We build driverless trucks and sell them from a catalogue to warehouses and small plants.
Customers ask for a driverless pallet stacker that takes loaded pallets off conveyors and sets them down in floor lanes.

1. Lift 1,400 kg, centred 600 mm behind the pallet's near face, to a fork height of 1,600 mm. Conveyors are 850 mm high, with 120 mm free above the floor beneath them.
2. Enter 800 x 1,200 mm pallets to EN 13698-1 from the 800 mm side: two openings 227 mm wide beside a 145 mm middle block, 100 mm high.
3. At most 1,050 mm wide, 1,850 mm long and 900 kg empty, for our customers' goods lifts. At most 2,350 mm high in any position. With the forks down, nothing wider than 300 mm may stand above 1,550 mm, so that people can see across.
4. Turn within a radius of 1,350 mm.
5. Travel at 1.3 m/s empty and 1 m/s laden, on slopes up to 2 %. Raise the rated load at 0.1 m/s.
6. Move twelve pallets an hour, 100 m each way, for two hours between charges. Charge unattended at our 24 V dock, whose two side contacts stand 40 mm apart about a height of 475 mm and carry 100 A. Its coded magnet sits level with them, 46 mm further forward.
7. Work indoors on dry concrete, with no changes to floor or building. Meet ISO 3691-4 among people on foot, and know when a pallet is fully on.
8. Whatever stands tallest must take a 300 N push at 1,900 mm.
9. One person must be able to do routine service (topping up, isolating, changing a fuse) without lifting gear.
10. We plan 200 a year. We have a truck builder's usual shop for cutting, forming, welding, machining, painting and wiring, and suppliers of castings, forgings, mouldings, extrusions, hydraulics, drives and electronics.

---

**What the pallet asks of the truck**

1. Load cases. The pallet stops 28 mm in front of the carriage plate, so 13.7 kN acts 628 mm out. Each fork sees 6.87 kN x 628 mm = 4.3 kN m.

2. Legs under the forks. A counterbalanced truck would need no legs. But the length limit leaves 700 mm of body, whose mass centre can lie about 0.5 m behind a front axle at the heel. Balancing 1,400 kg x 0.73 m then takes 2 t, against 900 kg allowed. I put load rollers 650 mm out, almost under the load. The pallet openings fix their track at 380 mm.

3. Forks. They are 180 mm wide and 560 mm over both, which leaves 20 mm to the outer blocks and 27 mm to the middle one. The lowered top is at 88 mm. Each is an inverted channel of 8 mm S355, 60 mm deep, with a 124 x 50 mm leg inside. The channel alone would see about 300 MPa at the heel. Two 15 mm ribs bring that to about 135 MPa and leave 5 mm on each side of the leg.

4. Legs. Each takes about 7.5 kN at its rollers, 712 mm from the root: 5.3 kN m / 51,700 mm³ = 103 MPa. The outer corner raises this locally, so it has a 30 mm radius. Two 85 mm rollers on a rocker share each leg's load, about 380 kg apiece against a rating of 600 kg.

**Lifting high from a low mast**

5. Two stages. A single mast would have to reach about 2,115 mm to hold the carriage's upper rollers, far above the 1,550 mm sight line. An inner mast that rises 800 mm, with chains that double the motion, gives 1,600 mm from a mast 1,330 mm high.

6. Mast section. Each upright is a 120 x 50 x 15 mm channel. The load hangs 701 mm from the chain, so it bends with 6.87 kN x 701 mm = 4.8 kN m, or 57 MPa overall. The flange roots, which the rollers press, see an estimated 170 MPa. The rollers are 347 mm apart and press with 13.9 kN each from the load, about 15 kN with the carriage. They are rated 90 kN static; the track is the tighter limit.

7. Two cylinders. The rods lift twice the load and carriage, plus the inner mast: (2 x 1,534 + 99) kg x 9.81 = 31 kN. Two 40 mm rods need 124 bar; the relief valve opens at 140. One central cylinder of equal area needs a 57 mm rod and a barrel of about 77 mm, which all but fills the 80 mm gap between the batteries. Two leave the middle free and push directly under the chain pulleys.

8. Speed and strength. A 9 l/min pump over 2,513 mm² moves the rods at 60 mm/s and the forks at 119 mm/s. Each leaf chain carries 7.5 kN and breaks at 67 kN. A burst valve in each cylinder's port guards against a failed hose.

**One wheel that drives and steers**

9. Layout. Rollers inside the forks cannot swivel, so the front must steer. One driven wheel turning +-90 degrees lets the truck pivot between its load rollers, with a swept radius of 1,207 mm. Two sprung castors steady the corners. They are shimmed to just touch a level floor, so that the drive wheel keeps its grip.

10. Traction. Rolling drag of 2 % and a 2 % slope ask 2,180 kg x 9.81 x 0.04 = 855 N, or 98 N m at the 230 mm wheel. A 1.5 kW motor with a 24:1 gearbox gives 105 N m continuously. At 3,000 rpm the truck runs at 1.5 m/s.

11. Steering. Turning the wheel on the spot at its full 1,500 kg rating takes 0.6 x 14.7 kN x 22.5 mm = 199 N m. A 400 W servo through 40:1 and a 5:1 gear pair gives 215 N m, 600 at peak. A slewing ring carries the unit, and one plate locates both ring and servo, so the gears keep their centre distance.

**Seeing, stopping and charging**

12. Navigation. A lidar on a slim post, its top at 2,080 mm, sees over the lowered mast and needs nothing in the floor. Two safety scanners at the front corners look out 80 mm above the floor. Stop buttons face front and both sides.

13. Fork side. Tip sensors, a range sensor and two heel levers watch the pallet. The scanners do not cover this side, so the safety controller allows 0.3 m/s with the forks leading. Someone in the forks' way can still be struck or crushed, so before release this side needs safety-rated detection of people that works with and without a pallet on the forks. Its place has to be worked out, and it may cost some length or width.

14. Energy. Two 25.6 V, 50 Ah modules hold 2.56 kWh. A full lift takes 165 A x 25.6 V x 13.4 s = 16 Wh, and a round trip with the load going up the slope 855 N x 100 m / 0.7 = 34 Wh. With 240 W of electronics that is 0.84 kWh an hour. Contactors in both charging poles close only beside the dock's magnet, so the contacts are dead elsewhere.

15. Cables. Carriage cables hang in drag chains beside the lift chains. The traction motor's leads run in loops that follow the steering.

**Making 200 a year**

- Chassis, carriage and forks: laser- or flame-cut plate, folded where needed and welded in jigs. Casting patterns would freeze shapes that plate lets us change.
- Uprights: sawn mast channel. No open hole lies where a roller runs.
- Glands, pistons, rods and pulleys: turned. Barrels: sawn from honed tube. Gears: hobbed.
- Covers: 2 mm steel, the roof 3 mm, laser-cut, with bent lips and rolled corners.
- Control panel: vacuum-formed ABS, which needs only a male tool and draft.
- Bought: gearbox, motors, power pack, slewing ring, mast rollers, chains, castors, batteries, controllers and sensors.

**Building and reaching it**

1. Weld and paint chassis, inner mast and carriage.
2. Fit the roller bogies, cylinders and their hoses, castors and batteries.
3. Build the drive unit on its plate, slide it in from the front and bolt it to the decks.
4. Run the carriage into the inner mast from below, then lower both into the outer mast.
5. Fit pulleys, chains and drag chains, then power pack and electrical plate.
6. Add bumper, skirt, front cover, roof, post and panel.
7. Fit the side covers last. Each comes off alone after four screws and its stop button's plug. Behind them lie the fuses, oil filler and battery plugs.

**Check against the brief**

- 1,400 kg to 1,600 mm: height met, as the fork top reaches 1,688 mm; load to be tested. Roller contact is an estimated 620 MPa, close to first yield of the track. A wider roller spacing would cost mast height or lift, so before release the track needs a harder steel, or its wear life worked out.
- Conveyors: met; legs and load rollers end 85 mm above the floor and pass beneath, where 120 mm is free.
- Pallet entry: met, with 12 mm above the forks and about 20 mm at their tighter side.
- Size: met, at 950 mm wide (limit 1,050), 1,665 mm long (1,850) and 2,130 mm high with the mast raised (2,350). With the forks down, the lifting eyes end at 1,388 mm (1,550), and the post with its fittings is about 210 mm wide (300).
- Mass: the pieces sum to about 780 kg, under the 900 allowed; to be weighed.
- Turning radius: met, 1,207 mm (1,350).
- Speeds: met by calculation, 1.5 m/s empty (1.3 asked) and 0.119 m/s lifting (0.1). Laden at 1 m/s, the slope asks 98 N m of the 105 continuous. That rests on an assumed drag, so drag and motor heat have to be measured. This holds with the front leading; forks first, the truck only creeps.
- Two hours' work: about 3 h calculated; to be tested. Twelve pallets an hour leave 300 s each. Driving takes 100 + 77 s; whether pick-up and set-down fit the other 123 s has to be timed.
- No changes to floor or building: none are planned for; navigation to be tested on site.
- Pallet fully on: to be tested. The levers trip an estimated 30 to 38 mm before the stop, so the truck must creep on that far.
- Dock: met, with 100 A contacts at 455 and 495 mm and the magnet's switch 46 mm forward of their middle.
- Push of 300 N: about 0.9 kN on each of four M10 bolts, which bear 34 kN even in class 8.8; met for strength, sway to be tested.
- ISO 3691-4: missed, as the model has no detection of people on the fork side yet; the rest to be tested. Three more points matter here. The laden truck has little of its weight on the braked wheel, so before release its stop from 1 m/s down a 2 % slope has to be measured, and the scanners' stopping field set longer than that. This may cost room in narrow aisles. The 380 mm track lets the empty truck lift a roller at an estimated 1.7 m/s² sideways, so bends are limited to 0.5 m/s². Sideways stability with 1,400 kg raised is not worked out yet; it must set how high the load may be while driving.
- Service access: met; nothing heavier than a side cover, about 10 kg, comes off.
- Legs' fatigue life: estimated at 800,000 rated lifts; to be tested. The forks' heel welds see up to 145 MPa, and their life is still to be calculated.
- 200 a year: about four a week; welding and assembly hours are not yet estimated.

design.py (build123d, millimetres) builds the pieces and their assembly, and ends with product, the parts list, where each made piece names the folder of its shop programs. Its other words: bodies: what moves as one, the first standing still; joins: how the copies of a body hold; joints: a tree, each at 0 in the pose drawn; stops: copies that meet at the end of a range; couples: gears, screws, belts and cables; rolls: how it runs on the floor; springs: their two ends; cables: drawn only; order: each copy with the way it comes from, and how far; show: about six seconds of the product at work; along: threaded on before the wire is fixed; carries: the load of its use; yearly: how many are made in a year; spec: the ratings, loads, sizes and flows of such a product; drives: what moves each axis; tools: tool points with their payload; unit: two parts of one bought reducer or screw. Part 1 of 6:

FILE: design.py
"""Driverless pallet stacker, 1400 kg to 1600 mm. x across, y from the fork heel toward the light strip, z up from the floor."""
import math
from functools import cache

from build123d import *


EDGE_BREAK = 0.3  # on cut edges that a hand meets, before the coat

# Forks
FORK_L, FORK_W, FORK_H, FORK_T, FORK_BEND = 1150, 180, 60, 8, 12
FORK_X, FORK_TOP = 190, 88
FORK_LOW = FORK_TOP - FORK_H
TIP_L, TIP_ANGLE, TIP_RISE = 150, 13, 20
FORK_SLOT = (84, 200, 25)  # width, length, corner
FORK_RIB_T, FORK_RIB_H, FORK_RIB_L = 15, 38, 800  # the outer rib goes on up into the bend, as far as the web
FORK_RIB_X, FORK_RIB_TOP = (FORK_W - FORK_RIB_T) / 2 - FORK_T, FORK_TOP - FORK_T - FORK_BEND
HEEL_DOUBLER = (2 * FORK_RIB_X - FORK_RIB_T, 120, 5)  # under the web, from rib to rib
CONDUIT_D, CONDUIT_WALL, CONDUIT_Y, CONDUIT_RUNS, CONDUIT_BEND = 10, 1.5, -15, (970, 55), (30, 45)  # for the tip sensor's lead; its bend's radius and angle
CONDUIT_X = FORK_X - FORK_W / 2 + FORK_T + FORK_BEND - math.sqrt(FORK_BEND * (FORK_BEND - CONDUIT_D))  # it lies on the inner rib, against the bend
CONDUIT_Z, CONDUIT_BORE = FORK_RIB_TOP + CONDUIT_D / 2, CONDUIT_D - 2 * CONDUIT_WALL
FORK_BEVEL, WELD_LEDGE = 6, 6  # web, bends and flanges are welded through from their bevel, and the weld's toes are ground
NOSE_Y, NOSE_Z, NOSE_T = -1125, 64, 6

# Legs and load rollers
LEG_T, LEG_W, LEG_Z, LEG_END = 50, 124, 45, -790
LEG_TOP = LEG_Z + LEG_T / 2
LEG_CHAMFER = 1.5  # wider than the flame strays, so that it never runs out
ROOT_Y0, ROOT_Y1, ROOT_X = 62, 215, 398
ROOT_R, ROOT_CORNER_Y, ROOT_RUN_OUT = 30, 90, 335  # the leg's outer corner is set back into the root, so that its radius clears the carriage
BOGIE_Y, BOGIE_SLOT = -650, (84, 212, 12)
ROLLER_D, ROLLER_W, ROLLER_Y = 85, 60, 54
ROCKER_T, ROCKER_GAP, PIVOT_D, AXLE_END_D, BOGIE_SHIM = 8, 65, 20, 16, (20, 28, 1)
ROCKER_BUSH = (PIVOT_D, 23, 10)  # ISO 3547, lined with PTFE, so that it needs no grease
BOGIE_PIN_Y, BOGIE_PIN_D, BOGIE_PIN_L, BOGIE_PIN_HOLE = 27, 10, 28, 14  # a pin in the wide hole of each rocker ends the rocking
BOGIE_PIN_SEAT = BOGIE_PIN_D - 0.01  # reamed under size, so that the m6 pin sits tight
PIVOT_GROOVE = (17, 9)  # floor and width, for the tip of the set screw
BOGIE_SWING = math.degrees(2 * math.asin((BOGIE_PIN_HOLE - BOGIE_PIN_D) / 4 / BOGIE_PIN_Y))
BEARING_6204 = (20, 47, 14)

# Mast
STROKE = 800
OVERTRAVEL = 15  # the carriage is still so far from the top tie when the pistons meet their glands
MAST_Y, MAST_TOP = 130, 1330
CHANNEL_D, CHANNEL_W, CHANNEL_T, MAST_GAP = 120, 50, 15, 5
MAST_Y0, MAST_Y1 = MAST_Y - CHANNEL_D / 2, MAST_Y + CHANNEL_D / 2
OUTER_X, OUTER_TOP = 398, 1315  # the channel runs on 50 past the upper roller at full lift
INNER_X, INNER_LOW = OUTER_X - CHANNEL_W - MAST_GAP, 74
TIE_T, TIE_Y1, TIE_END_X = 20, 168, 280
TIE_BAY_X, TIE_BAY = 105, 25  # the top tie stands back so far where it passes the post and its crown
INNER_TOP = MAST_TOP - TIE_T
LOW_TIE_T, LOW_TIE_H = 10, 32
LOW_TIE_Z, LOW_TIE_TOP = INNER_LOW + LOW_TIE_H / 2, INNER_LOW + LOW_TIE_H
LOW_TIE_BOLTS = [(s * 311, 90) for s in (1, -1)]  # below the lowest place of the carriage's rollers
ROLLER_PLAY = 0.8  # in a track that is rolled to 0.5 either way
MAST_ROLLER_D, MAST_ROLLER_W, MAST_ROLLER_RACE = CHANNEL_D - 2 * CHANNEL_T - ROLLER_PLAY, 36, (57, 64, 6)  # the race, its ribs and their width
STUB_COLLAR_D, STUB_COLLAR, STUB_D, STUB_L, STUB_SPIGOT = 48, 4, 35, 26, 30
MAST_ROLLER_Z = (118, 465)
HEAD_T, EYE_X = 20, 375
HEAD_SCREWS = [(x, s * y) for s in (1, -1) for x, y in ((-CHANNEL_T / 2, 30), (-40, (CHANNEL_D - CHANNEL_T) / 2))]  # from the middle of the channel's back
PAD, PAD_H, PAD_SCREW_X, PAD_Z, PAD_WASHER = (39, 18, 4.5), 46, 370, 1291, (8.4, 16, 1.6)  # an angle: its legs and its wall
PAD_X, PAD_Y = OUTER_X - CHANNEL_W - PAD[2], MAST_Y0 - PAD[2]

# Lift cylinders, pulleys and chains
CHAIN_X, RAM_Y, CHAIN_R, PULLEY_Z = 235, 125, 52, 1245
CHAIN_PITCH, CHAIN_W, CHAIN_H, CHAIN_PLATE_T, CHAIN_PIN_D = 15.875, 22, 15, 2.4, 5.96  # leaf chain ISO 4347 LH1044
CHAIN_LINKS, END_LINKS = 79, 5  # in all, and at each end, where they never reach the pulley
YOKE_GAP, YOKE_T, YOKE_W, YOKE_LOW, YOKE_BLOCK_T, END_PLAY = 34, 10, 56, 1150, 25, 0.4
PULLEY_W, PULLEY_D, PULLEY_PIN_D, PULLEY_BUSH = YOKE_GAP - 2 * END_PLAY, 106, 25, (25, 28, 25)
DRAG_X, DRAG_R, DRAG_SECTION, CARRIAGE_CABLE_D = 182, 38, (20, 15), 7  # the drag chains of the carriage's cables
DRAG_TOP_Z, DRAG_LOOP_Z, DRAG_SCREW_PITCH = 1160, 272, 34  # their fixed ends, and the middle of their bends
ROD_D, BARREL_D, BARREL_WALL = 40, 60, 5
BORE = BARREL_D - 2 * BARREL_WALL
FOOT_TOP, FOOT_SPIGOT, PORT_Z, PORT_D, PORT_PITCH = 230, 25, 200, 16.66, 1.337  # ISO 228 G3/8 port
SPOT_FACE, PORT_SEAL = (26, 3.5), (17.28, 23.8, 2.03)  # the flat round the port, and its bonded seal G3/8
PORT_FACE = BARREL_D / 2 - SPOT_FACE[1]
FITTING_X = CHAIN_X - PORT_FACE - PORT_SEAL[2]
UNION_D, UNION_PITCH, UNION_L, OIL_BORE = 17.46, 1.588, 11, 6.7  # ISO 8434-3 face-seal unions, 11/16-16 UN
NIPPLE, UNION_NUT = (15.7, 4, 13, 17), (22, 9, 8)  # flange and neck, each with the height of its end; across flats, thread and the rest
VALVE_L, TEE_NECK, TEE_ARM, HOSE_END_L = 21, 29, 25, 45
HOSE_BEND, HOSE_TILT, HOSE_SAG = 115, 55, 30  # EN 857 2SC hose, bore 8, may bend to 85; the cross hose's sag gives it 4.6 % of slack
PISTON_Z, PISTON_H, PISTON_LAND = FOOT_TOP + 10, 42, 22  # the rod is the plunger; its piston runs in oil, and only guides and stops it
ROD_Z = PISTON_Z + PISTON_H
GLAND_Z = ROD_Z + STROKE
GLAND_D, GLAND_THREAD, GLAND_PITCH, GLAND_THREAD_L, GLAND_BUSH, GLAND_H = 66, 56, 1.5, 16, (40, 44, 30), 60
SEAL, SEAL_LIP, SEAL_Z, SEAL_GROOVE, SEAL_BEVEL, WIPER = (40, 50, 7), 1, 42, 8, (4, 20), (40, 48, 5)  # the bevel leads the rod in: length, angle
WIPER_Z, WIPER_LIP = 53, 45  # ISO 6195 type A: a closed groove, whose lip holds the wiper in
O_RING, O_RING_BORE, O_RING_Z, O_RING_GROOVE = (53, 2.5), 57, 21, 3.4
BLEED_Z, BLEED_THREAD_L, BLEED_HOLE, BLEED_TURN = 36, 6.5, 2.5, 120  # the screw is turned so far from the chain, and faces the open mast bay
BARREL_TOP, SLEEVE_LAP = GLAND_Z - 5, 15
LUG_Z, LUG_T, LUG_W = 990, 20, 60
ANCHOR_STUD, SPLIT_PIN_Z, SPLIT_PIN_HOLE = 55, -49, 3.2  # from the top of the plate that holds the anchor

# Carriage
CARRIAGE_T, CARRIAGE_X, CARRIAGE_TOP, CARRIAGE_DEPTH = 15, 375, 475, 50
SHOULDER_X, SHOULDER_Z, RIM_T, RIM_BEND = 300, 335, 8, 20
UPPER_WINDOW, LOWER_WINDOW = (170, 54, 432), (124, 90, 123)  # width, height, height of the middle
BRACKET_T, BRACKET_TOP = 15, INNER_TOP - STROKE - OVERTRAVEL
BRACKET_X = INNER_X - (OUTER_X - INNER_X)  # the face that carries the roller stubs
BEAM_TOP, BEAM_T, WIRE_Y = 300, 20, 92
BEAM_Y = RAM_Y - CHAIN_R + 12  # it passes the cylinders' heads with 7 mm
LEG_WINDOW_W, BRACKET_Y = LEG_W + 10, 56  # the legs pass through the carriage, and the bottom tie behind it
DOUBLER_T, BRACE_T, BRACE_X, BRACE_W, BRACE_H, BRACE_HOLE = 15, 40, 88, 20, 40, 12  # they spread each fork's moment, to 145 MPa at most beside its weld
NOTCH_TOP, NOTCH_W, NOTCH_R, NOTCH_NOSE = 148, 32, 15, 12  # the round head of the bottom tie's notch, and the nose under it that rests on the tie
BRACE_GUSSET = 40  # the arm rises so far beside that notch
LEVER_X, LEVER_Y, LEVER_Z, LEVER_SWING = 220, -12, 228, 25
LEVER_T, LEVER_FACE, LEVER_W, LEVER_NECK, LEVER_PIN_D = 4, 16, 80, 56, 8
LEVER_BLOCK_W, LEVER_BLOCK = 66, (20, 30)
LEVER_SPRING_IN, LEVER_SPRING_DROP, HEEL_SWITCH_OUT, HEEL_SWITCH_DROP = 15, 50, 15, 42  # from the middle of the lever's pin
HEEL_STOP_Z, HEEL_STOP_W, HEEL_STOP_H = 96, 50, 30
SWITCH_GAP = 1.5  # the heel switches sense at 10 mm, with the pallet still 30 to 38 mm short of the stop
HEEL_STOP_Y = LEVER_Y - LEVER_FACE + LEVER_T
LEVER_SPRING = (14, 1, 62, 12)  # outside, wire, free length, active coils: under 3 N at the toe trips the switch
CAMERA_SCREWS = {"upper": 98, "lower": 74}
JUNCTION_AT, JUNCTION_PITCH = (-160, 215), 90

# Chassis
WALL_Y, WALL_T, WALL_TOP = 195, 10, 1327
WALL_FACE = WALL_Y + WALL_T
CHEEK_T, CHEEK_Y1 = 12, 345
CHEEK_X = OUTER_X - CHEEK_T
CHEEK_WINDOW_Y, CHEEK_WINDOWS = (225, 305), [(540, 730), (760, 950), (1005, 1155)]
ARCH_X, ARCH_TOP = 105, 353
DECK_X, DECK_T, DECK_Y1 = 215, 15, 385
DECK_BOLTS = [(s * 242, y) for s in (1, -1) for y in (235, 300, 362)]
CASTOR_X, CASTOR_Y, CASTOR_H, CASTOR_D, CASTOR_W, CASTOR_TRAIL, CASTOR_FORK_T = 280, 315, 150, 100, 50, 35, 5
CASTOR_PLATE, CASTOR_HOLES, CASTOR_CARTRIDGE, CASTOR_TRAVEL = (135, 110, 8), (105, 80), (60, 95), 20  # it rides any sill that the legs clear
CASTOR_SHIM_T = 4  # 2 to 6, picked so that the castor, fully out, just touches a level floor
ARCH_GUARD = [(ARCH_X + 30, WALL_Y), (ARCH_X + 5, WALL_Y, 4), (70, WALL_Y - 25, 2)]  # the guard that closes the arch
ARCH_SCREWS = [(s * (ARCH_X + 18), z) for s in (1, -1) for z in (110, 320)]
BATTERY_X, BATTERY_W, BATTERY_Y, BATTERY_LOW, BATTERY_TOP, CASE_T = 100, 120, 110, 365, 1070, 1.5
BATTERY_SCREW_Z, CASE_SCREW_Z = (420, 702), (622, 648)
WALL_WINDOW_W, WALL_WINDOWS = 76, [(445, 620), (740, 1040)]  # in the bulkhead, behind the batteries
PLUG_Z, PLUG, PLUG_PIN, PLUG_LEAD_Y = 665, (70, 42, 32), (10, 16, 36), 222  # the battery plugs; their pins' diameter, length and pitch
FAN_AT, SOUNDER_AT, FAN_PITCH = (290, 1175), (-290, 1175), 71.5
DRAG_HOLE_Z, HOSE_RISER, HOSE_HOLE, LEAD_HOLE = 1200, (-356, 330), 36, (280, 410)
HOSE_X, DECK_HOSE_X = VALVE_L + TEE_NECK - FITTING_X, -346  # where the feed hose passes bulkhead and deck
CABLE_GLAND, WALL_GLANDS = (16, 1.5), [LEAD_HOLE, *[(s * DRAG_X, DRAG_HOLE_Z) for s in (1, -1)]]  # EN 62444 M16 x 1.5
ENCODER_HOLES = [(s * 45, 118) for s in (1, -1)]

# Drive and steering
STEER_Y, WHEEL_D, WHEEL_W = 310, 230, 90
HELICAL_RATIO, BEVEL_RATIO, LAYSHAFT_X = 54 / 15, 40 / 6, 69
WHEEL_BOLTS = (40, 5)  # radius, count
MODULE, RING_TEETH, PINION_TEETH, BACKLASH = 2.5, 100, 20, 0.15
PINION_X = MODULE * (RING_TEETH + PINION_TEETH) / 2
GEAR_Z, GEAR_W, PINION_HUB_D, PINION_H = 275, 25, 40, 33
SLEW_BORE, SLEW_D, SLEW_H, SLEW_RACE, SLEW_Z = 115, 240, 28, 178, 302
SLEW_INNER_R, SLEW_OUTER_R, SLEW_BOLTS = 69.5, 108.5, 8
SLEW_TOP, SLEW_PILOT = SLEW_Z + SLEW_H, (SLEW_D + 0.05, 4)  # the recess that centres the slewing ring in the drive plate
PLATE_Z, PLATE_T, PLATE_X = SLEW_TOP - SLEW_PILOT[1], 20, 265
DECK_Z = PLATE_Z + PLATE_T
SEAT_D, SEAT_H, MOTOR_BOLT_R, MOTOR_PILOT = 186, 48, 84, 100
SEAT_NECK, STEER_STOP, STEER_STOP_Z, STEER_STOP_R = (176, 20), 95, 10, 100  # the head of a screw in the neck runs in a sector of the drive plate
MOTOR_Z, MOTOR_D, MOTOR_H = SLEW_TOP + SEAT_H, 150, 215
BRAKE_FLANGE_T, BRAKE_D, BRAKE_H, BRAKE_BOLT_R = 9, 128, 48.4, 56
BRAKE_Z = MOTOR_Z + MOTOR_H + BRAKE_FLANGE_T
SERVO_PILOT, SERVO_BOLTS, PINION_WASHER = 56, 64, (10.5, 32, 8)
HOME_X, HOME_SWITCH_Z, HOME_BRACKET_T = -SEAT_D / 2 - 8, 20, 3
PACK_X, PACK_Y, PACK_Z, PACK_MOUNTS, PACK_PLATE_T, BUFFER = -265, 301, 670, (170, 76), 6, (30, 20)
GAUGE_PORT = (13.16, 12)  # ISO 228 G1/4, for the pressure sensor

# Covers
BODY_X, FRONT_Y, COVER_T, COVER_Y0, COVER_LIP = 400, 458, 2, 65, 16
BOW_X, BOW_R, BOW_ANGLE, CORNER_R = 193, 600, 11, 80
RIDGE_Y, SLOPE, SEAM = 290, 40, 2
SKIRT_LOW, SKIRT_TOP, TONGUE_X = 85, 223, 90
HOOD_ROOF, HOOD_FOOT, HOOD_Z, HOOD_REACH = 50, 85, 130, 110  # over each scanner: half widths, height, and reach from the centre of the body's corner
SKIRT_LIP, FRONT_LIP_END, SIDE_LIP_END = (8, 3), 285, 300  # along the skirt's lower edge, as far as the hoods
WAIST = [(352, 1225), (152, 1052, 70), (111, 730, 1500), (99, 420, 70), (360, 214)]  # the hourglass seam: x, z, radius
WING_X = 322
COVER_SCREWS = [(y, z) for y in (160, 325) for z in (280, 980)]  # their heads are painted like the covers
SKIRT_SCREWS = [(160, 112), (290, 112)]
COVER_TUBE, COVER_TUBE_X, COVER_TUBE_LOW = (60, 20, 1.5), 105, 320  # behind each edge of the front cover; the side cover laps onto it
COVER_RAIL, COVER_RAIL_X, COVER_RAIL_Z = (20, 1.5), 330, (SKIRT_TOP + SEAM / 2, 1110)  # square tubes across the front, behind the skirt's seam and the slanted seams
COVER_RIB, COVER_RIB_Z, COVER_HOOK = (20, 3), (500, 840), (25, 12, 0.5)  # in the side covers; the reach, width and play of the hook behind the tube
STOP_Z, SIDE_STOP = 1150, (260, 1208)
LAMP_Z, BUTTON_HOLE = 975, 22.3  # IEC 60947-5-1 panel hole
STRIP_Z, STRIP_L, STRIP_W, DIFFUSER_T = 688, 404, 40, 4
STRIP_BOARD, STRIP_STUD_Z, STRIP_SPACER = (34, 460, 1.6), 220, 8
CORNER_LIGHT = (165, 270, 180, 26)  # from y on the side, to x on the front, height of the middle, width
BADGE, BADGE_Z, BADGE_SCREW_X, LAP_T = (260, 58, 2), 299, 116, 5
CHARGE_Y, CHARGE_Z, CHARGE_PLATE = 220, 475, (146, 92, 8)
CHARGE_SCREWS = [(CHARGE_Y + dy, CHARGE_Z) for dy in (-62, 62)]
CHARGE_POLES, DOCK_SWITCH_Y = [(22, s * 20) for s in (1, -1)], CHARGE_Y + 46  # the studs, along y and z from the plate's middle
NUMBER_PLATE, RATING_PLATE = (280, 1092, 140, 158, 1), (977, 106, 128, 0.5)  # y, z, width, height, thickness; the second has no y
TOP_PLATE_T, TOP_SCREW_X, TAB_X, TAB_T = 3, (130, 240), 85, 5
PANEL_T, PANEL_H, PANEL_EDGE, PANEL_GAP, PANEL_STANDOFF_D = 3, 11, 13.5, 1, 7.1
PANEL_SCREWS = [(s * x, y) for s in (1, -1) for x, y in ((362, 45), (40, 185))]  # along the slope from the ridge
TAB_SCREW_Y = 190
SCREEN_AT, SCREEN, SCREEN_CUT, SCREEN_SCREWS = (226, 92), (200, 135), (166, 116), (184, 100)
BUTTONS = [(x, y) for y in (62, 120) for x in (-135, -212, -290)]

# Bumper
BUMPER_X, BUMPER_Y, BUMPER_Y0, BUMPER_Z, BUMPER_H, BUMPER_T = 445, 485, 70, 40, 40, 10
BUMPER_BOW, BUMPER_CORNER, EDGE_DEPTH, APRON_T = 6, 90, 30, 6
BUMPER_TOP = BUMPER_Z + BUMPER_H / 2
BUMPER_SEAT, BUMPER_SEAT_Y, BUMPER_SCREW_PITCH, EDGE_LEAD_Y = (35, 130, 25), 140, 80, 285
BUMPER_SEAT_X = ROOT_X + BUMPER_SEAT[0] / 2
BUMPER_SCREWS = [(s * BUMPER_SEAT_X, BUMPER_SEAT_Y + t * BUMPER_SCREW_PITCH / 2) for s in (1, -1) for t in (1, -1)]
SCANNER_X, SCANNER_Y = 383, 403
SCANNER_Z, SCANNER_W, SCANNER_BASE_H, SCANNER_H, SCANNER_SCREWS, TRAY_T = 28, 80, 46, 95, 50, 5  # its base is sunk through the apron, onto a tray

# Post and head
POST_TOP, POST_LOW, POST_W, POST_Y0, POST_Y1, POST_WALL = 1915, 1262, 120, 240, 340, 5
POST_Y = (POST_Y0 + POST_Y1) / 2
SPINE_W, SPINE_Y0, SPINE_LOW, SPINE_WALL = 80, 170, 1130, 4
POST_BOLT_X, POST_BOLT_Z, POST_LUG_T = 57, (1162, 1278), 8
CROWN_W, CROWN_T, GUARD_X, GUARD_T, GUARD_H = 160, 8, 66, 4, 112
CROWN_TOP = POST_TOP + CROWN_T
CROWN_HOLE, CROWN_HOLE_Y = 30, POST_Y - 10
LIDAR_Y, STANDOFF_L, STANDOFFS, LIDAR_PLATE_T, LIDAR_SCREWS = 275, 60, (90, 110), 6, 44
LIDAR_Z = CROWN_TOP + STANDOFF_L + LIDAR_PLATE_T
HEAD_CAMERA_Y, HEAD_CAMERA_SCREWS = 322, 44
SPOT_Z, EYE_Z, TOWER_Z, ANTENNA_Z = 1840, 1736, 1570, 1430
POST_FITTINGS = {  # place on the post, the way it faces, distance between its two screws
    "Spot lamp": ((0, POST_Y1, SPOT_Z), (0, 1, 0), 92),
    "Floor camera": ((0, POST_Y1, EYE_Z), (0, 1, 0), 92),
    "Signal tower": ((-POST_W / 2, POST_Y - 15, TOWER_Z), (-1, 0, 0), 44),
    "Antenna": ((POST_W / 2, POST_Y - 15, ANTENNA_Z), (1, 0, 0), 44)}

# Electrical plate
E_PLATE_T = 8
E_FACE = WALL_FACE + E_PLATE_T
E_PLATE = [(-160, 715), (375, 715), (375, 1115), (-375, 1115), (-375, 930), (-160, 930)]
E_PLATE_SCREWS = [(-148, 900), (360, 730), (360, 1100), (-205, 945), (-205, 1102), (50, 728)]
UNITS = {  # x, z, width, height, depth, and each terminal or socket as x, z, diameter
    "Traction controller": (-55, 805, 180, 140, 62, {"B+": (64, -40, 14), "B-": (32, -40, 14), "U": (0, -40, 14), "V": (-32, -40, 14), "W": (-64, -40, 14), "encoder": (-60, 35, 12), "brake": (0, 35, 12), "enable": (30, 35, 12), "can": (-30, 35, 12), "can out": (60, 35, 12), "speed": (45, 55, 12)}),
    "Pump controller": (-292, 1020, 150, 140, 58, {"B+": (45, 35, 14), "B-": (10, 35, 14), "M+": (49, -35, 14), "M-": (5, -35, 14), "can": (-35, 35, 12), "can out": (-35, 0, 12), "valve": (-35, -35, 12), "enable": (28, 12, 12)}),
    "Steering drive": (85, 935, 150, 90, 42, {"B+": (52, -15, 10), "B-": (-52, -15, 10), "motor": (18, -15, 12), "encoder": (-18, -15, 12), "can": (-35, 18, 12), "can out": (35, 18, 12), "enable": (12, 28, 12), "angle": (-12, 28, 12)}),
    "Computer": (-95, 1020, 190, 150, 60, {"supply": (70, -40, 10), "safety": (45, -15, 10), "radio": (70, 10, 10), "battery 1": (20, -45, 10), "battery 2": (-70, -45, 10), "can": (-45, -15, 10),
                                           "screen": (70, 45, 10), "carriage": (40, 45, 10), "lidar": (10, 45, 10), "head": (-20, 45, 10), "floor": (-50, 45, 10)}),
    "Minus block": (78, 803, 44, 166, 26, {name: (0, 20 * k - 60, 12) for k, name in enumerate(("battery 2", "battery 1", "charge", "traction", "pump", "steering", "control"))}),
    "Main fuse": (150, 805, 70, 130, 30, {"battery 1": (-18, -38, 12), "battery 2": (18, -38, 12), "charge": (-18, 0, 12), "out": (18, 38, 12), "control": (-18, 38, 8), "precharge": (18, 16, 8)}),
    "Main contactor": (235, 835, 70, 90, 66, {"in": (18, -18, 12), "out": (-18, -18, 12), "coil": (0, 20, 8), "mirror": (20, 20, 8)}),
    "Precharge relay": (322, 864, 70, 40, 40, {"in": (-14, 0, 8), "out": (0, 0, 8), "coil": (14, 0, 8)}),
    "Charge contactor": (318, 790, 70, 90, 66, {"in": (18, -18, 12), "out": (-18, -18, 12), "coil": (-20, 20, 8), "mirror": (0, 20, 8), "pad": (20, 20, 8)}),
    "Return contactor": (235, 752, 90, 70, 66, {"in": (18, -18, 12), "out": (-18, -18, 12), "coil": (-20, 20, 8), "mirror": (0, 20, 8), "pad": (20, 20, 8)}),
    "Plus block": (265, 915, 150, 44, 26, {"in": (48, 0, 12), "traction": (16, 0, 12), "pump": (-16, 0, 12), "steering": (-48, 0, 12), "precharge": (32, -10, 8)})}
RAIL_AT, RAIL_L, RAIL_H = (275, 1020), 190, 7.5  # EN 60715 top-hat rail 35 x 7.5
SAFETY_SOCKETS = [  # row by row from the top
    ("pressure", "carriage", "stop 1", "stop 2", "stop 3"), ("charge request", "carriage out", "height out", "reset", "edge"), ("dock", "pump", "net", "scanner 1", "scanner 2"),
    ("return pad", "angle", "steering", "supply", "height"), ("return mirror", "speed", "traction", "mirror", "precharge"),
    ("return coil", "contactor", "charge coil", "charge mirror", "charge pad")]
RAIL_UNITS = {  # x, width, depth, and each socket as x, z
    "Safety controller": (224, 84, 95, {name: (16 * k - 32, 40 - 16 * n) for n, row in enumerate(SAFETY_SOCKETS) for k, name in enumerate(row)}),
    "Converter": (294, 50, 90, {"in": (-12, -36), "return": (12, -36), "key": (0, 36), "board": (-12, 12), "computer": (12, 12), "safety": (-12, -12)}),
    "Radio": (337, 30, 80, {"net": (0, -25), "antenna": (0, 25)})}
IO_AT, IO_BOARD, IO_SPACER = (88, 1048), (150, 110, 1.6), 10
IO_HOLES = [(x, y) for x in (-70, 0, 70) for y in (-50, 50)]
IO_PLUGS = {  # x, y on the board
    "supply": (-54, -46), "charge": (-18, -46), "can": (16, -46), "height": (34, -46), "home": (54, -46),
    "strip": (-56, 46), "spot": (-41, 46), "lamp": (-27, 46), "corner 1": (-13, 46), "corner 2": (13, 46), "fan": (26, 46), "sounder": (39, 46), "tower": (55, 46),
    "carriage": (66, 20), "panel": (66, -20)}

# Fasteners: coarse pitch, head diameter or width across flats, head height
PITCH = {3: 0.5, 4: 0.7, 5: 0.8, 6: 1, 8: 1.25, 10: 1.5, 12: 1.75, 24: 3}
CAP_HEAD = {3: 5.5, 4: 7, 5: 8.5, 6: 10, 8: 13, 10: 16, 12: 18}
KEY_SIZE = {3: 2.5, 4: 3, 5: 4, 6: 5, 8: 6, 10: 8, 12: 10}
BUTTON_HEAD = {4: (7.6, 2.2, 2.5), 5: (9.5, 2.75, 3), 6: (10.5, 3.3, 4), 8: (14, 4.4, 5)}
HEX_HEAD = {8: (13, 5.3), 10: (16, 6.4), 12: (18, 7.5)}
NUT = {4: (7, 3.2), 6: (10, 5.2), 10: (16, 8.4), 12: (18, 10.8)}
NUT_INSERT, THIN_NUT_H = 1.8, 6  # the nylon collar of ISO 10511; ISO 4035 M12
PIN_PLAY = 0.04  # a pin is so much thinner than its reamed hole
CLEAR = {3: 3.4, 4: 4.5, 5: 5.5, 6: 6.6, 8: 9, 10: 11, 12: 13.5}

SIDES = (1, -1)
X, Y, Z = Vector(1, 0, 0), Vector(0, 1, 0), Vector(0, 0, 1)
UP = (Align.CENTER, Align.CENTER, Align.MIN)
CUT = Mode.SUBTRACT


# ---------------------------------------------------------------- features that many pieces share

def sin(degrees):
    return math.sin(math.radians(degrees))


def cos(degrees):
    return math.cos(math.radians(degrees))


def tan(degrees):
    return math.tan(math.radians(degrees))


def facing(at, way):
    """A place whose z points along way, and whose x is level."""
    way = Vector(way).normalized()
    return Location(Plane(at, x_dir=X if abs(way.X) < 1e-9 else Z.cross(way), z_dir=way))


def ring(radius, count, start=0):
    return [(radius * cos(start + 360 * k / count), radius * sin(start + 360 * k / count)) for k in range(count)]


def grid(width, height, about=(0, 0)):
    return [(about[0] + a * width / 2, about[1] + b * height / 2) for a in SIDES for b in SIDES]


def both_sides(half):
    """An outline that is symmetric about x = 0, from its corners on the +x side."""
    return [*half, *[(-c[0], *c[1:]) for c in reversed(half)]]


def outline(corners):
    """A sketch through corners (x, y) or (x, y, radius)."""
    points = [c[:2] for c in corners]
    if sum(a[0] * b[1] - a[1] * b[0] for a, b in zip(points, points[1:] + points[:1])) < 0:
        points.reverse()
    with BuildSketch() as sketch:
        Polygon(*points, align=None)
        for x, y, radius in (c for c in corners if len(c) == 3):
            fillet(sketch.vertices().sort_by_distance((x, y, 0))[0], radius)
    return sketch.sketch


def beside(path, distance):
    """The path of corners that runs at a distance to the left of this one."""
    points, moved = [Vector(*c[:2]) for c in path], []
    for k, corner in enumerate(path):
        before = (points[max(k, 1)] - points[max(k, 1) - 1]).normalized()
        after = (points[min(k + 1, len(path) - 1)] - points[min(k + 1, len(path) - 1) - 1]).normalized()
        at = points[k] + Z.cross(before + after) * (distance / (1 + before.dot(after)))
        moved.append((at.X, at.Y, *[r - math.copysign(1, before.cross(after).Z) * distance for r in corner[2:]]))
    return moved


def folded(path, thickness):
    """The section of a bent sheet: one face runs along the path, the other to its left."""
    return outline([*path, *reversed(beside(path, thickness))])


def face_line(path):
    """The path as lines and bends."""
    edges = folded(path, 1).edges()
    start = Vector(*path[0][:2])
    line = [e for e in edges if abs(e.length - 1) > 1e-6]
    return min(Wire.combine(line), key=lambda wire: wire.distance_to(start))


def prism(sketch, plane, start, end, mode=Mode.ADD):
    """The sketch on the plane, drawn out between two distances along the plane's normal."""
    extrude(plane.offset(start).from_local_coords(sketch), amount=end - start, dir=plane.z_dir, mode=mode)


FRONT = Plane((0, 0, 0), x_dir=X, z_dir=-Y)  # sketches in x, z; distances run toward -y
SIDE = Plane.YZ  # sketches in y, z; distances run along x


def block(x0, x1, y0, y1, z0, z1, corner=0, mode=Mode.ADD):
    """A box; its edges along z may be rounded."""
    prism(outline([(x, y, corner)[:3 if corner else 2] for x, y in ((x0, y0), (x1, y0), (x1, y1), (x0, y1))]), Plane.XY, z0, z1, mode)


def rods(diameter, places, way, length, mode=Mode.ADD):
    with Locations(*[facing(at, way) for at in places]):
        Cylinder(diameter / 2, length, align=UP, mode=mode)


def holes(diameter, places, way, depth):
    rods(diameter, places, way, depth, CUT)


def blind_holes(diameter, places, way, depth):
    """Drilled holes that end in the drill's point."""
    holes(diameter, places, way, depth)
    with Locations(*[facing(Vector(at) + Vector(way) * depth, way) for at in places]):
        Cone(diameter / 2, 0, diameter / 2 / tan(59), align=UP, mode=CUT)


def blind_threads(size, places, way, depth):
    """Tapped holes, drilled two pitches deeper than their thread."""
    blind_holes(round(size - PITCH[size], 1), places, way, depth + 2 * PITCH[size])
    holes(size, places, way, depth)


def turned(profile, mode=Mode.ADD):
    """A round body from its corners (diameter, z)."""
    revolve(Plane.XZ.from_local_coords(outline([(c[0] / 2, *c[1:]) for c in profile])), axis=Axis.Z, mode=mode)


def tube_profile(bore, outside, z0, z1, edge=0.3):
    return [(bore, z0), (outside - 2 * edge, z0), (outside, z0 + edge), (outside, z1 - edge), (outside - 2 * edge, z1), (bore, z1)]


def hexagon(flats, z0, z1, mode=Mode.ADD):
    prism(outline(ring(flats / 2 / cos(30), 6)), Plane.XY, z0, z1, mode)


def gear_outline(teeth, start=0):
    """Involute teeth, 20 degrees; a tooth stands at the angle start."""
    pitch = MODULE * teeth / 2
    base, tip, root = pitch * cos(20), pitch + MODULE, pitch - 1.25 * MODULE
    involute = lambda r: math.degrees(math.tan(a := math.acos(min(base / r, 1))) - a)
    half = lambda r: math.degrees((math.pi * MODULE - BACKLASH * 2) / 4 / pitch) + involute(pitch) - involute(r)
    radii = [(low := max(base, root)) + (tip - low) * k / 3 for k in range(4)]
    edges = []
    for middle in (start + 360 * k / teeth for k in range(teeth)):
        polar = lambda r, angle: Vector(r * cos(middle + angle), r * sin(middle + angle))
        for side in SIDES:
            edges.append(Edge.make_spline([polar(r, side * half(r)) for r in radii]))
            if base > root:
                edges.append(Edge.make_line(polar(root, side * half(base)), polar(base, side * half(base))))
        edges.append(Edge.make_three_point_arc(polar(tip, -half(tip)), polar(tip, 0), polar(tip, half(tip))))
        edges.append(Edge.make_three_point_arc(polar(root, half(root)), polar(root, 180 / teeth), polar(root, 360 / teeth - half(root))))
    return Face(Wire.combine(edges)[0])


# ---------------------------------------------------------------- covers

CORNER_Y = FRONT_Y - (BODY_X - BOW_X) * tan(BOW_ANGLE)
PLAN = [(BODY_X, CORNER_Y, CORNER_R), (BOW_X, FRONT_Y, BOW_R)]  # the body's outline from the side round to the front
CORNER_TURN = 90 - BOW_ANGLE
CORNERS = [Location((s * (BODY_X - CORNER_R), CORNER_Y - CORNER_R * tan(CORNER_TURN / 2), 0), (0, 0, s * (CORNER_TURN / 2 - 90))) for s in SIDES]  # y points out of the corner
HOOD_PATH = both_sides([(-HOOD_FOOT, SKIRT_LOW), (-HOOD_ROOF, HOOD_Z, COVER_T)])
ON_SLOPE = Location((0, RIDGE_Y, MAST_TOP), (-SLOPE, 0, 0))  # the plane that the top panel lies on
ON_FRONT = lambda z, x=0: Location(Plane((x, FRONT_Y, z), x_dir=-X, z_dir=Y))


def slope_z(y, below=0):
    return MAST_TOP - (y - RIDGE_Y) * tan(SLOPE) - below / cos(SLOPE)


def skin(path, thickness, keep, openings):
    """Sheet that stands on the path, trimmed on its outer face, so that its edges are square to it."""
    wall = Shell.extrude(face_line(path), Z * MAST_TOP * 1.1)
    faces = [f for face in wall.faces() if (kept := face & keep) for f in Compound(kept.faces()).cut(*openings).faces()]
    sheet = Shell(faces)
    middle = max(faces, key=lambda f: f.area)
    outward = middle.normal_at().dot(middle.center() - Vector(0, MAST_Y, middle.center().Z)) > 0
    return Solid.thicken(sheet, -thickness if outward else thickness)


def under_the_panel(low):
    with BuildPart() as room:
        prism(outline([(0, low), (FRONT_Y + 10, low), (FRONT_Y + 10, slope_z(FRONT_Y + 10, 0.5)), (RIDGE_Y - 0.5 / sin(SLOPE), MAST_TOP), (0, MAST_TOP)]), SIDE, -BUMPER_X, BUMPER_X)
    return room.part


def hourglass(grown):
    with BuildPart() as shape:
        prism(outline(both_sides(beside(WAIST, grown))), FRONT, -BUMPER_Y, -CORNER_Y + 15)
    return shape.part


def side_cover():
    path = [(BODY_X - COVER_LIP, COVER_Y0), (BODY_X, COVER_Y0, 2 * COVER_T), *PLAN, (50, FRONT_Y)]
    with BuildPart() as cover:
        add(skin(path, COVER_T, under_the_panel(SKIRT_TOP + SEAM), [hourglass(SEAM / 2)]))
        holes(BUTTON_HOLE, [(BODY_X, *SIDE_STOP)], -X, COVER_T)
        holes(CLEAR[6], [(BODY_X, y, z) for y, z in COVER_SCREWS], -X, COVER_T)
    return cover.part


def make_charge_side_cover():
    with BuildPart() as cover:
        add(side_cover())
        with BuildSketch(SIDE.offset(BODY_X)):
            with Locations((CHARGE_Y, CHARGE_Z)):
                RectangleRounded(CHARGE_PLATE[0] + 3, CHARGE_PLATE[1] + 3, 13.5)
        extrude(amount=-COVER_T, mode=CUT)
    return cover.part


def make_plain_side_cover():
    with BuildPart() as cover:
        add(mirror(side_cover(), Plane.YZ, mode=Mode.PRIVATE))
    return cover.part


def make_front_cover():
    path = both_sides([(BODY_X, RIDGE_Y), *PLAN])
    with BuildPart() as wing_tips:
        for s in SIDES:
            block(s * WING_X, s * BUMPER_X, 0, BUMPER_Y, 0, MAST_TOP)
    with BuildPart() as cover:
        add(skin(path, COVER_T, under_the_panel(SKIRT_TOP + SEAM) & hourglass(-SEAM / 2), [wing_tips.part]))
        holes(BUTTON_HOLE, [(0, FRONT_Y, STOP_Z), (0, FRONT_Y, LAMP_Z)], -Y, COVER_T)
        holes(CLEAR[5], [(s * BADGE_SCREW_X, FRONT_Y, BADGE_Z) for s in SIDES], -Y, COVER_T)
        with BuildSketch(Plane(ON_FRONT(STRIP_Z))):
            SlotOverall(STRIP_L - 16, STRIP_W - 16, rotation=90)
        extrude(amount=-COVER_T, mode=CUT)
    return cover.part


def corner_band(shorter, width):
    """The room that a corner light takes, from the side round to the front."""
    from_y, to_x, z, _ = CORNER_LIGHT
    with BuildPart() as band:
        prism(outline([(from_y + shorter, z - width / 2, width / 2 - 1), (BUMPER_Y, z - width / 2), (BUMPER_Y, z + width / 2), (from_y + shorter, z + width / 2, width / 2 - 1)]), SIDE, -BUMPER_X, BUMPER_X)
        x0, x1 = to_x + shorter, BUMPER_X
        prism(outline([(x0, z - width / 2, width / 2 - 1), (x1, z - width / 2), (x1, z + width / 2), (x0, z + width / 2, width / 2 - 1)]), FRONT, -BUMPER_Y, 0, Mode.INTERSECT)
    return band.part


def make_skirt():
    with BuildPart() as height:
        low_edge = [(TONGUE_X - 8, BUMPER_TOP + 1), (TONGUE_X + 8, SKIRT_LOW), (BUMPER_X, SKIRT_LOW), (BUMPER_X, SKIRT_TOP)]
        prism(outline(both_sides(low_edge)), FRONT, -BUMPER_Y, 0)
    with BuildPart() as notches:  # the corner scanners look out here
        for at in CORNERS:
            prism(outline(HOOD_PATH), Plane(at * FRONT.location), -HOOD_REACH, 0)
    slot = corner_band(8, 12)
    with BuildPart() as skirt:
        add(skin(both_sides([(BODY_X, COVER_Y0), *PLAN]), COVER_T, height.part, [*notches.solids(), slot, slot.mirror(Plane.YZ)]))
        for s in SIDES:
            holes(CLEAR[6], [(s * BODY_X, y, z) for y, z in SKIRT_SCREWS], -s * X, COVER_T)
    return skirt.part


def make_scanner_hood():
    """Welded onto the skirt's corner, round the notch; its flanks taper back to the lips."""
    with BuildPart() as room:
        prism(outline(both_sides([(HOOD_FOOT + 15, 0), (HOOD_ROOF + 10, HOOD_REACH)])), Plane.XY, 0, SKIRT_TOP)
        prism(outline([(0, 0), (BODY_X, 0), *PLAN, (0, FRONT_Y)]), Plane(CORNERS[0].inverse()), 0, SKIRT_TOP, CUT)
    underside = Shell.extrude(FRONT.from_local_coords(face_line(HOOD_PATH)), Y * 2 * HOOD_REACH)
    sheet = Shell([kept for face in underside.faces() for kept in (face & room.part).faces()])
    with BuildPart() as hood:
        add(Solid.thicken(sheet, math.copysign(COVER_T, sheet.faces().sort_by(Axis.Z)[-1].normal_at().Z)))
    return hood.part


def make_front_lip():
    width, t = SKIRT_LIP
    with BuildPart() as lip:
        prism(folded([(TONGUE_X + 8, FRONT_Y), PLAN[1], (FRONT_LIP_END, FRONT_Y - (FRONT_LIP_END - BOW_X) * tan(BOW_ANGLE))], width), Plane.XY, -t / 2, t / 2)
    return lip.part


def make_side_lip():
    width, t = SKIRT_LIP
    with BuildPart() as lip:
        prism(outline([(BODY_X, COVER_Y0), (BODY_X + width, COVER_Y0, 6), (BODY_X + width, SIDE_LIP_END), (BODY_X, SIDE_LIP_END)]), Plane.XY, -t / 2, t / 2)
    return lip.part


def corner_strip(proud, thickness, shorter, width):
    """A strip round the +x corner, about its own middle height, so that it turns over for the other corner."""
    path = beside([(BODY_X, COVER_Y0), *PLAN, (0, FRONT_Y)], -proud)
    with BuildPart() as strip:
        with Locations((0, 0, -CORNER_LIGHT[2])):
            add(skin(path, thickness, corner_band(shorter, width), []))
    return strip.part


def make_corner_diffuser():
    return corner_strip(DIFFUSER_T, DIFFUSER_T, 0, CORNER_LIGHT[3])


def make_corner_leds():
    return corner_strip(0, 1.8, 11, 8)


def make_strip_diffuser():
    with BuildPart() as diffuser:
        with BuildSketch():
            SlotOverall(STRIP_L, STRIP_W, rotation=90)
        extrude(amount=DIFFUSER_T)
    return diffuser.part


def plain_plate(width, height, thickness, corner, hole=0, places=()):
    with BuildPart() as plate:
        with BuildSketch():
            RectangleRounded(width, height, corner)
            if places:
                with Locations(*places):
                    Circle(hole / 2, mode=CUT)
        extrude(amount=thickness)
    return plate.part


def make_badge():
    return plain_plate(*BADGE, 14, CLEAR[5], [(s * BADGE_SCREW_X, 0) for s in SIDES])


def make_number_plate():
    return plain_plate(*NUMBER_PLATE[2:], 4)


def make_rating_plate():
    return plain_plate(*RATING_PLATE[1:], 2)


def make_lap_plate():
    """Welded onto the skirt's rail; the badge's screws draw the front cover onto it."""
    with BuildPart() as plate:
        prism(outline(both_sides([(BADGE[0] / 2, COVER_RAIL_Z[0] + COVER_RAIL[0] / 2 - BADGE_Z), (BADGE[0] / 2, 16, 5)])), Plane.XY, 0, LAP_T)
        holes(5, [(s * BADGE_SCREW_X, 0, 0) for s in SIDES], Z, LAP_T)
    return plate.part


def make_cover_tab():
    y, t = FRONT_Y - COVER_T, TOP_PLATE_T
    with BuildPart() as tab:
        prism(folded([(y, slope_z(y, t) - 35), (y, slope_z(y, t), 2 * TAB_T), (y - 34, slope_z(y - 34, t))], TAB_T), SIDE, -20, 20)
        holes(5, [(ON_SLOPE * Pos(0, TAB_SCREW_Y, 0)).position], (0, -sin(SLOPE), -cos(SLOPE)), t + TAB_T + 1)
    return tab.part


COVER_TUBE_TOP = COVER_RAIL_Z[1] - COVER_RAIL[0] / 2
COVER_RAIL_PATH = beside(both_sides([(COVER_RAIL_X, FRONT_Y - (COVER_RAIL_X - BOW_X) * tan(BOW_ANGLE)), PLAN[1]]), COVER_T + COVER_RAIL[0] / 2)


def make_cover_tube():
    with BuildPart() as tube:
        box_tube(*COVER_TUBE, COVER_TUBE_LOW, COVER_TUBE_TOP)
    return tube.part


def make_cover_rail():
    """One is welded along the skirt's upper edge and one across the front cover; the neighbouring covers lie on what stands out."""
    (side, wall), line = COVER_RAIL, face_line(COVER_RAIL_PATH)
    with BuildPart() as rail:
        with BuildSketch(Plane(facing(line @ 0, line % 0))):
            RectangleRounded(side, side, 2 * wall)
            RectangleRounded(side - 2 * wall, side - 2 * wall, wall, mode=CUT)
        sweep(path=line)
    return rail.part


def make_cover_rib():
    """Welded inside a side cover. As the cover slides on, the rib's hook goes behind the front cover's tube and keeps the seam shut."""
    (depth, t), (reach, width, play) = COVER_RIB, COVER_HOOK
    root, back = COVER_TUBE_X + COVER_TUBE[0] / 2 + SEAM, FRONT_Y - COVER_T - COVER_TUBE[1] - play
    hook = [(root - reach, back - width, 2), (root + 10, back - width, 10), (root + 80, back + 5), (root, back + 5), (root, back), (root - reach + 10, back), (root - reach, back - 4, 2)]
    with BuildPart() as rib:
        prism(folded(beside([(BODY_X, CHEEK_Y1 + SEAM), *PLAN, (COVER_TUBE_X, FRONT_Y)], COVER_T), depth), Plane.XY, -t / 2, t / 2)
        block(0, root, back, FRONT_Y, -t, t, mode=CUT)
        prism(outline(hook), Plane.XY, -t / 2, t / 2)
    return rib.part


def panel_outline(inset):
    """The body's plan as it lies on the slope."""
    along = lambda y: (y - RIDGE_Y) / cos(SLOPE)
    half = [(0, 0), (BODY_X - 1, 0, 26), (BODY_X - 1, along(CORNER_Y - 1), 97), (BOW_X, along(FRONT_Y - 1), 460), (0, along(FRONT_Y - 1))]
    return outline(both_sides(beside(half, inset)[1:-1]))


POST_NOTCH = (POST_W / 2 + 2, (POST_Y1 + 2 - RIDGE_Y) / cos(SLOPE))  # half its width, and its end along the slope


def panel_body(inset):
    """A flat top whose edge rolls down to the slope, still leaning 10 degrees there, for draft."""
    with BuildPart() as body:
        prism(panel_outline(inset), Plane.XY, -PANEL_EDGE, PANEL_H - inset)
        fillet(body.edges().group_by(Axis.Z)[-1], PANEL_EDGE - inset)
    return body.part


def panel_windows():
    with BuildSketch() as windows:
        with Locations(SCREEN_AT):
            RectangleRounded(*SCREEN_CUT, 4)
        with Locations((0, 0)):
            RectangleRounded(2 * POST_NOTCH[0], 2 * POST_NOTCH[1], 4)
    return windows.sketch


def make_top_panel():
    with BuildPart() as panel:
        add(panel_body(0))
        add(panel_body(PANEL_T), mode=CUT)
        split(bisect_by=Plane.XY)
        prism(panel_windows(), Plane.XY, -1, PANEL_H + 1, CUT)
        holes(BUTTON_HOLE, BUTTONS, Z, PANEL_H)
        holes(CLEAR[5], PANEL_SCREWS, Z, PANEL_H)
        holes(CLEAR[4], grid(*SCREEN_SCREWS, SCREEN_AT), Z, PANEL_H)
    return panel.part

def make_top_plate():
    """The flat roof behind the ridge, bent down to carry the top panel."""
    t, edge, rear, front = TOP_PLATE_T, BODY_X - COVER_T - 1, WALL_Y - 6, FRONT_Y - 8
    slope = Plane(ON_SLOPE)
    with BuildPart() as plate:
        prism(folded([(front, slope_z(front)), (RIDGE_Y, MAST_TOP, 2 * t), (rear, MAST_TOP)], t), SIDE, -edge, edge)
        for s in SIDES:
            prism(outline([(s * (edge + 1), 85), (s * (edge + 1), 230), (s * 150, 230), (s * 150, 210), (s * 345, 168)]), slope, -2 * t, t, CUT)
            block(s * (TIE_END_X - 20), s * BODY_X, rear - 1, WALL_Y + 1, WALL_TOP, MAST_TOP, mode=CUT)
        block(-POST_BOLT_X - 20, POST_BOLT_X + 20, rear - 1, WALL_Y + 1, WALL_TOP, MAST_TOP, mode=CUT)
        block(-SPINE_W / 2 - 2, SPINE_W / 2 + 2, rear - 1, POST_Y0, WALL_TOP, MAST_TOP, mode=CUT)
        block(-POST_NOTCH[0], POST_NOTCH[0], POST_Y0 - 2, RIDGE_Y + 5, WALL_TOP - 10, MAST_TOP, mode=CUT)
        with BuildSketch(slope):
            RectangleRounded(2 * POST_NOTCH[0], 2 * POST_NOTCH[1] + 6, 4)
            with Locations(SCREEN_AT):
                RectangleRounded(SCREEN[0], SCREEN[1] - 8, 6)
            with Locations((BUTTONS[1][0], (BUTTONS[0][1] + BUTTONS[3][1]) / 2)):
                RectangleRounded(210, 110, 10)
            with Locations(*PANEL_SCREWS):
                Circle(PANEL_STANDOFF_D / 2)
            with Locations(*[(s * TAB_X, TAB_SCREW_Y) for s in SIDES]):
                Circle(CLEAR[5] / 2)
        extrude(amount=-t, mode=CUT)
        holes(CLEAR[5], [(s * x, WALL_Y + WALL_T / 2, MAST_TOP) for s in SIDES for x in TOP_SCREW_X], -Z, t)
    return plate.part


# ---------------------------------------------------------------- bumper

BUMPER_PATH = both_sides([(BUMPER_X, BUMPER_Y0), (BUMPER_X, BUMPER_Y - (BUMPER_X - BOW_X) * tan(BUMPER_BOW), BUMPER_CORNER), (BOW_X, BUMPER_Y, BOW_R)])
SCANNERS = [Location((s * SCANNER_X, SCANNER_Y, SCANNER_Z), (0, 0, -s * 45)) for s in SIDES]
SCANNER_PLANS, SCANNER_HOLES = [Pos(0, 0, -SCANNER_Z) * at for at in SCANNERS], [(s * SCANNER_SCREWS / 2, 0) for s in SIDES]
SCANNER_OUTLET = Vector(0, 5 - SCANNER_W / 2, SCANNER_BASE_H + 8)


def make_bumper_bar():
    with BuildPart() as bar:
        prism(folded(BUMPER_PATH, BUMPER_T), Plane.XY, BUMPER_Z - BUMPER_H / 2, BUMPER_TOP)
        holes(8, [(BUMPER_X, EDGE_LEAD_Y, BUMPER_Z)], -X, BUMPER_T)
    return bar.part


def apron_plates():
    """The floor of the bumper, parted at the scanners: the -x wing, the front and the +x wing."""
    inner = [(BODY_X, BUMPER_Y0), (BODY_X, ROOT_Y1 + 2), (BODY_X - 8, ROOT_Y1 + 10), (BODY_X - 8, 345, 20), (305, 435, 40), (BOW_X - 40, FRONT_Y - 8, 40)]
    with BuildSketch() as plates:
        add(outline([*beside(BUMPER_PATH, BUMPER_T), *reversed(both_sides(inner))]))
        with Locations(*SCANNER_PLANS):
            Rectangle(SCANNER_W + 4, 2 * SCANNER_W, mode=CUT)
    return plates.faces().sort_by(Axis.X)


def make_apron():
    with BuildPart() as apron:
        prism(apron_plates()[1], Plane.XY, -APRON_T / 2, APRON_T / 2)
    return apron.part


def make_apron_wing():
    with BuildPart() as wing:
        prism(apron_plates()[2], Plane.XY, -APRON_T / 2, APRON_T / 2)
        holes(CLEAR[8], [(x, y, -APRON_T / 2) for x, y in BUMPER_SCREWS if x > 0], Z, APRON_T)
    return wing.part


def make_scanner_tray():
    """Welded into the corner of the bumper bar, which it also stiffens."""
    with BuildPart() as tray:
        with BuildSketch():
            add(outline(beside(BUMPER_PATH, BUMPER_T)))
            with Locations(SCANNER_PLANS[0] * Pos(0, -SCANNER_W / 2)):
                Rectangle(2 * SCANNER_W, 2 * SCANNER_W, align=(Align.CENTER, Align.MIN), mode=Mode.INTERSECT)
            with Locations(*[SCANNER_PLANS[0] * Pos(at) for at in SCANNER_HOLES]):
                Circle(CLEAR[5] / 2, mode=CUT)
        extrude(amount=TRAY_T / 2, both=True)
    return tray.part


def make_bumper_seat():
    """Welded to the leg. The apron is screwed onto it from above, so the bumper comes off with its safety edge and scanners."""
    return plain_plate(*BUMPER_SEAT, 1, 8, [(0, s * BUMPER_SCREW_PITCH / 2) for s in SIDES])


def make_safety_edge():
    half = BUMPER_H / 2
    with BuildPart() as edge:
        with BuildSketch(FRONT.offset(-BUMPER_Y0)):
            add(outline([(BUMPER_X, -half), (BUMPER_X + EDGE_DEPTH, -half, half - 2), (BUMPER_X + EDGE_DEPTH, half, half - 2), (BUMPER_X, half)]))
        sweep(path=face_line(BUMPER_PATH))
    return edge.part


def make_scanner_base():
    half = SCANNER_W / 2
    with BuildPart() as base:
        prism(outline(both_sides([(half, -half, 4), (half, half, half - 1)])), Plane.XY, 0, SCANNER_BASE_H)
        holes(5, SCANNER_HOLES, Z, 10)
        rods(8, [SCANNER_OUTLET], -Z, 8)
    return base.part


def make_scanner_head():
    with BuildPart() as head:  # it scans at the foot of its window, 80 above the floor, between the bumper and the skirt's lips
        turned([(0, SCANNER_BASE_H), (46, SCANNER_BASE_H), (58, SCANNER_H - 12), (58, SCANNER_H, 3), (0, SCANNER_H)])
    return head.part


# ---------------------------------------------------------------- post and head

def on_post(name, x=0):
    at, way, _ = POST_FITTINGS[name]
    across = Vector(way).cross(Z)
    return Location(Plane(Vector(at) + across * x, x_dir=-across, z_dir=way))


def box_tube(width, depth, wall, z0, z1):
    block(-width / 2, width / 2, -depth / 2, depth / 2, z0, z1, 2 * wall)
    block(wall - width / 2, width / 2 - wall, wall - depth / 2, depth / 2 - wall, z0, z1, wall, CUT)


def make_post():
    with BuildPart() as post:
        box_tube(POST_W, POST_Y1 - POST_Y0, POST_WALL, POST_LOW, POST_TOP)
        for name, (_, way, pitch) in POST_FITTINGS.items():
            holes(12, [on_post(name).position - Y * POST_Y], -Vector(way), POST_WALL)
            holes(5, [on_post(name, s * pitch / 2).position - Y * POST_Y for s in SIDES], -Vector(way), POST_WALL)
    return post.part


def make_post_spine():
    with BuildPart() as spine:
        box_tube(SPINE_W, POST_Y0 - SPINE_Y0, SPINE_WALL, SPINE_LOW, POST_TOP)
    return spine.part


def make_post_lug():
    pitch = POST_BOLT_Z[1] - POST_BOLT_Z[0]
    return plain_plate(2 * POST_BOLT_X - SPINE_W, pitch + 44, POST_LUG_T, 3, CLEAR[10], [(0, s * pitch / 2) for s in SIDES])


def make_crown_plate():
    with BuildPart() as plate:
        block(-CROWN_W / 2, CROWN_W / 2, SPINE_Y0 - 2, POST_Y1 + 14, 0, CROWN_T, 12)
        holes(CROWN_HOLE, [(0, CROWN_HOLE_Y, 0)], Z, CROWN_T)
        holes(6, grid(*STANDOFFS, (0, LIDAR_Y - 10)), Z, CROWN_T)
    return plate.part


def make_crown_grommet():
    bore, rim, barb, lip = CROWN_HOLE - 7, CROWN_HOLE + 8, CROWN_HOLE + 2, 2.5
    with BuildPart() as grommet:
        turned([(bore, -lip), (CROWN_HOLE - 2, -lip), (barb, -0.5), (barb, 0), (CROWN_HOLE, 0), (CROWN_HOLE, CROWN_T), (rim, CROWN_T), (rim, CROWN_T + lip, 1), (bore, CROWN_T + lip)])
    return grommet.part


def make_lidar_guard():
    with BuildPart() as guard:
        prism(outline([(-70, 0), (70, 0), (45, GUARD_H, 25), (-70, GUARD_H, 25)]), SIDE, -GUARD_T / 2, GUARD_T / 2)
        prism(outline([(-48, 18, 8), (44, 18, 8), (36, 56, 8), (-48, 56, 8)]), SIDE, -GUARD_T, GUARD_T, CUT)
    return guard.part
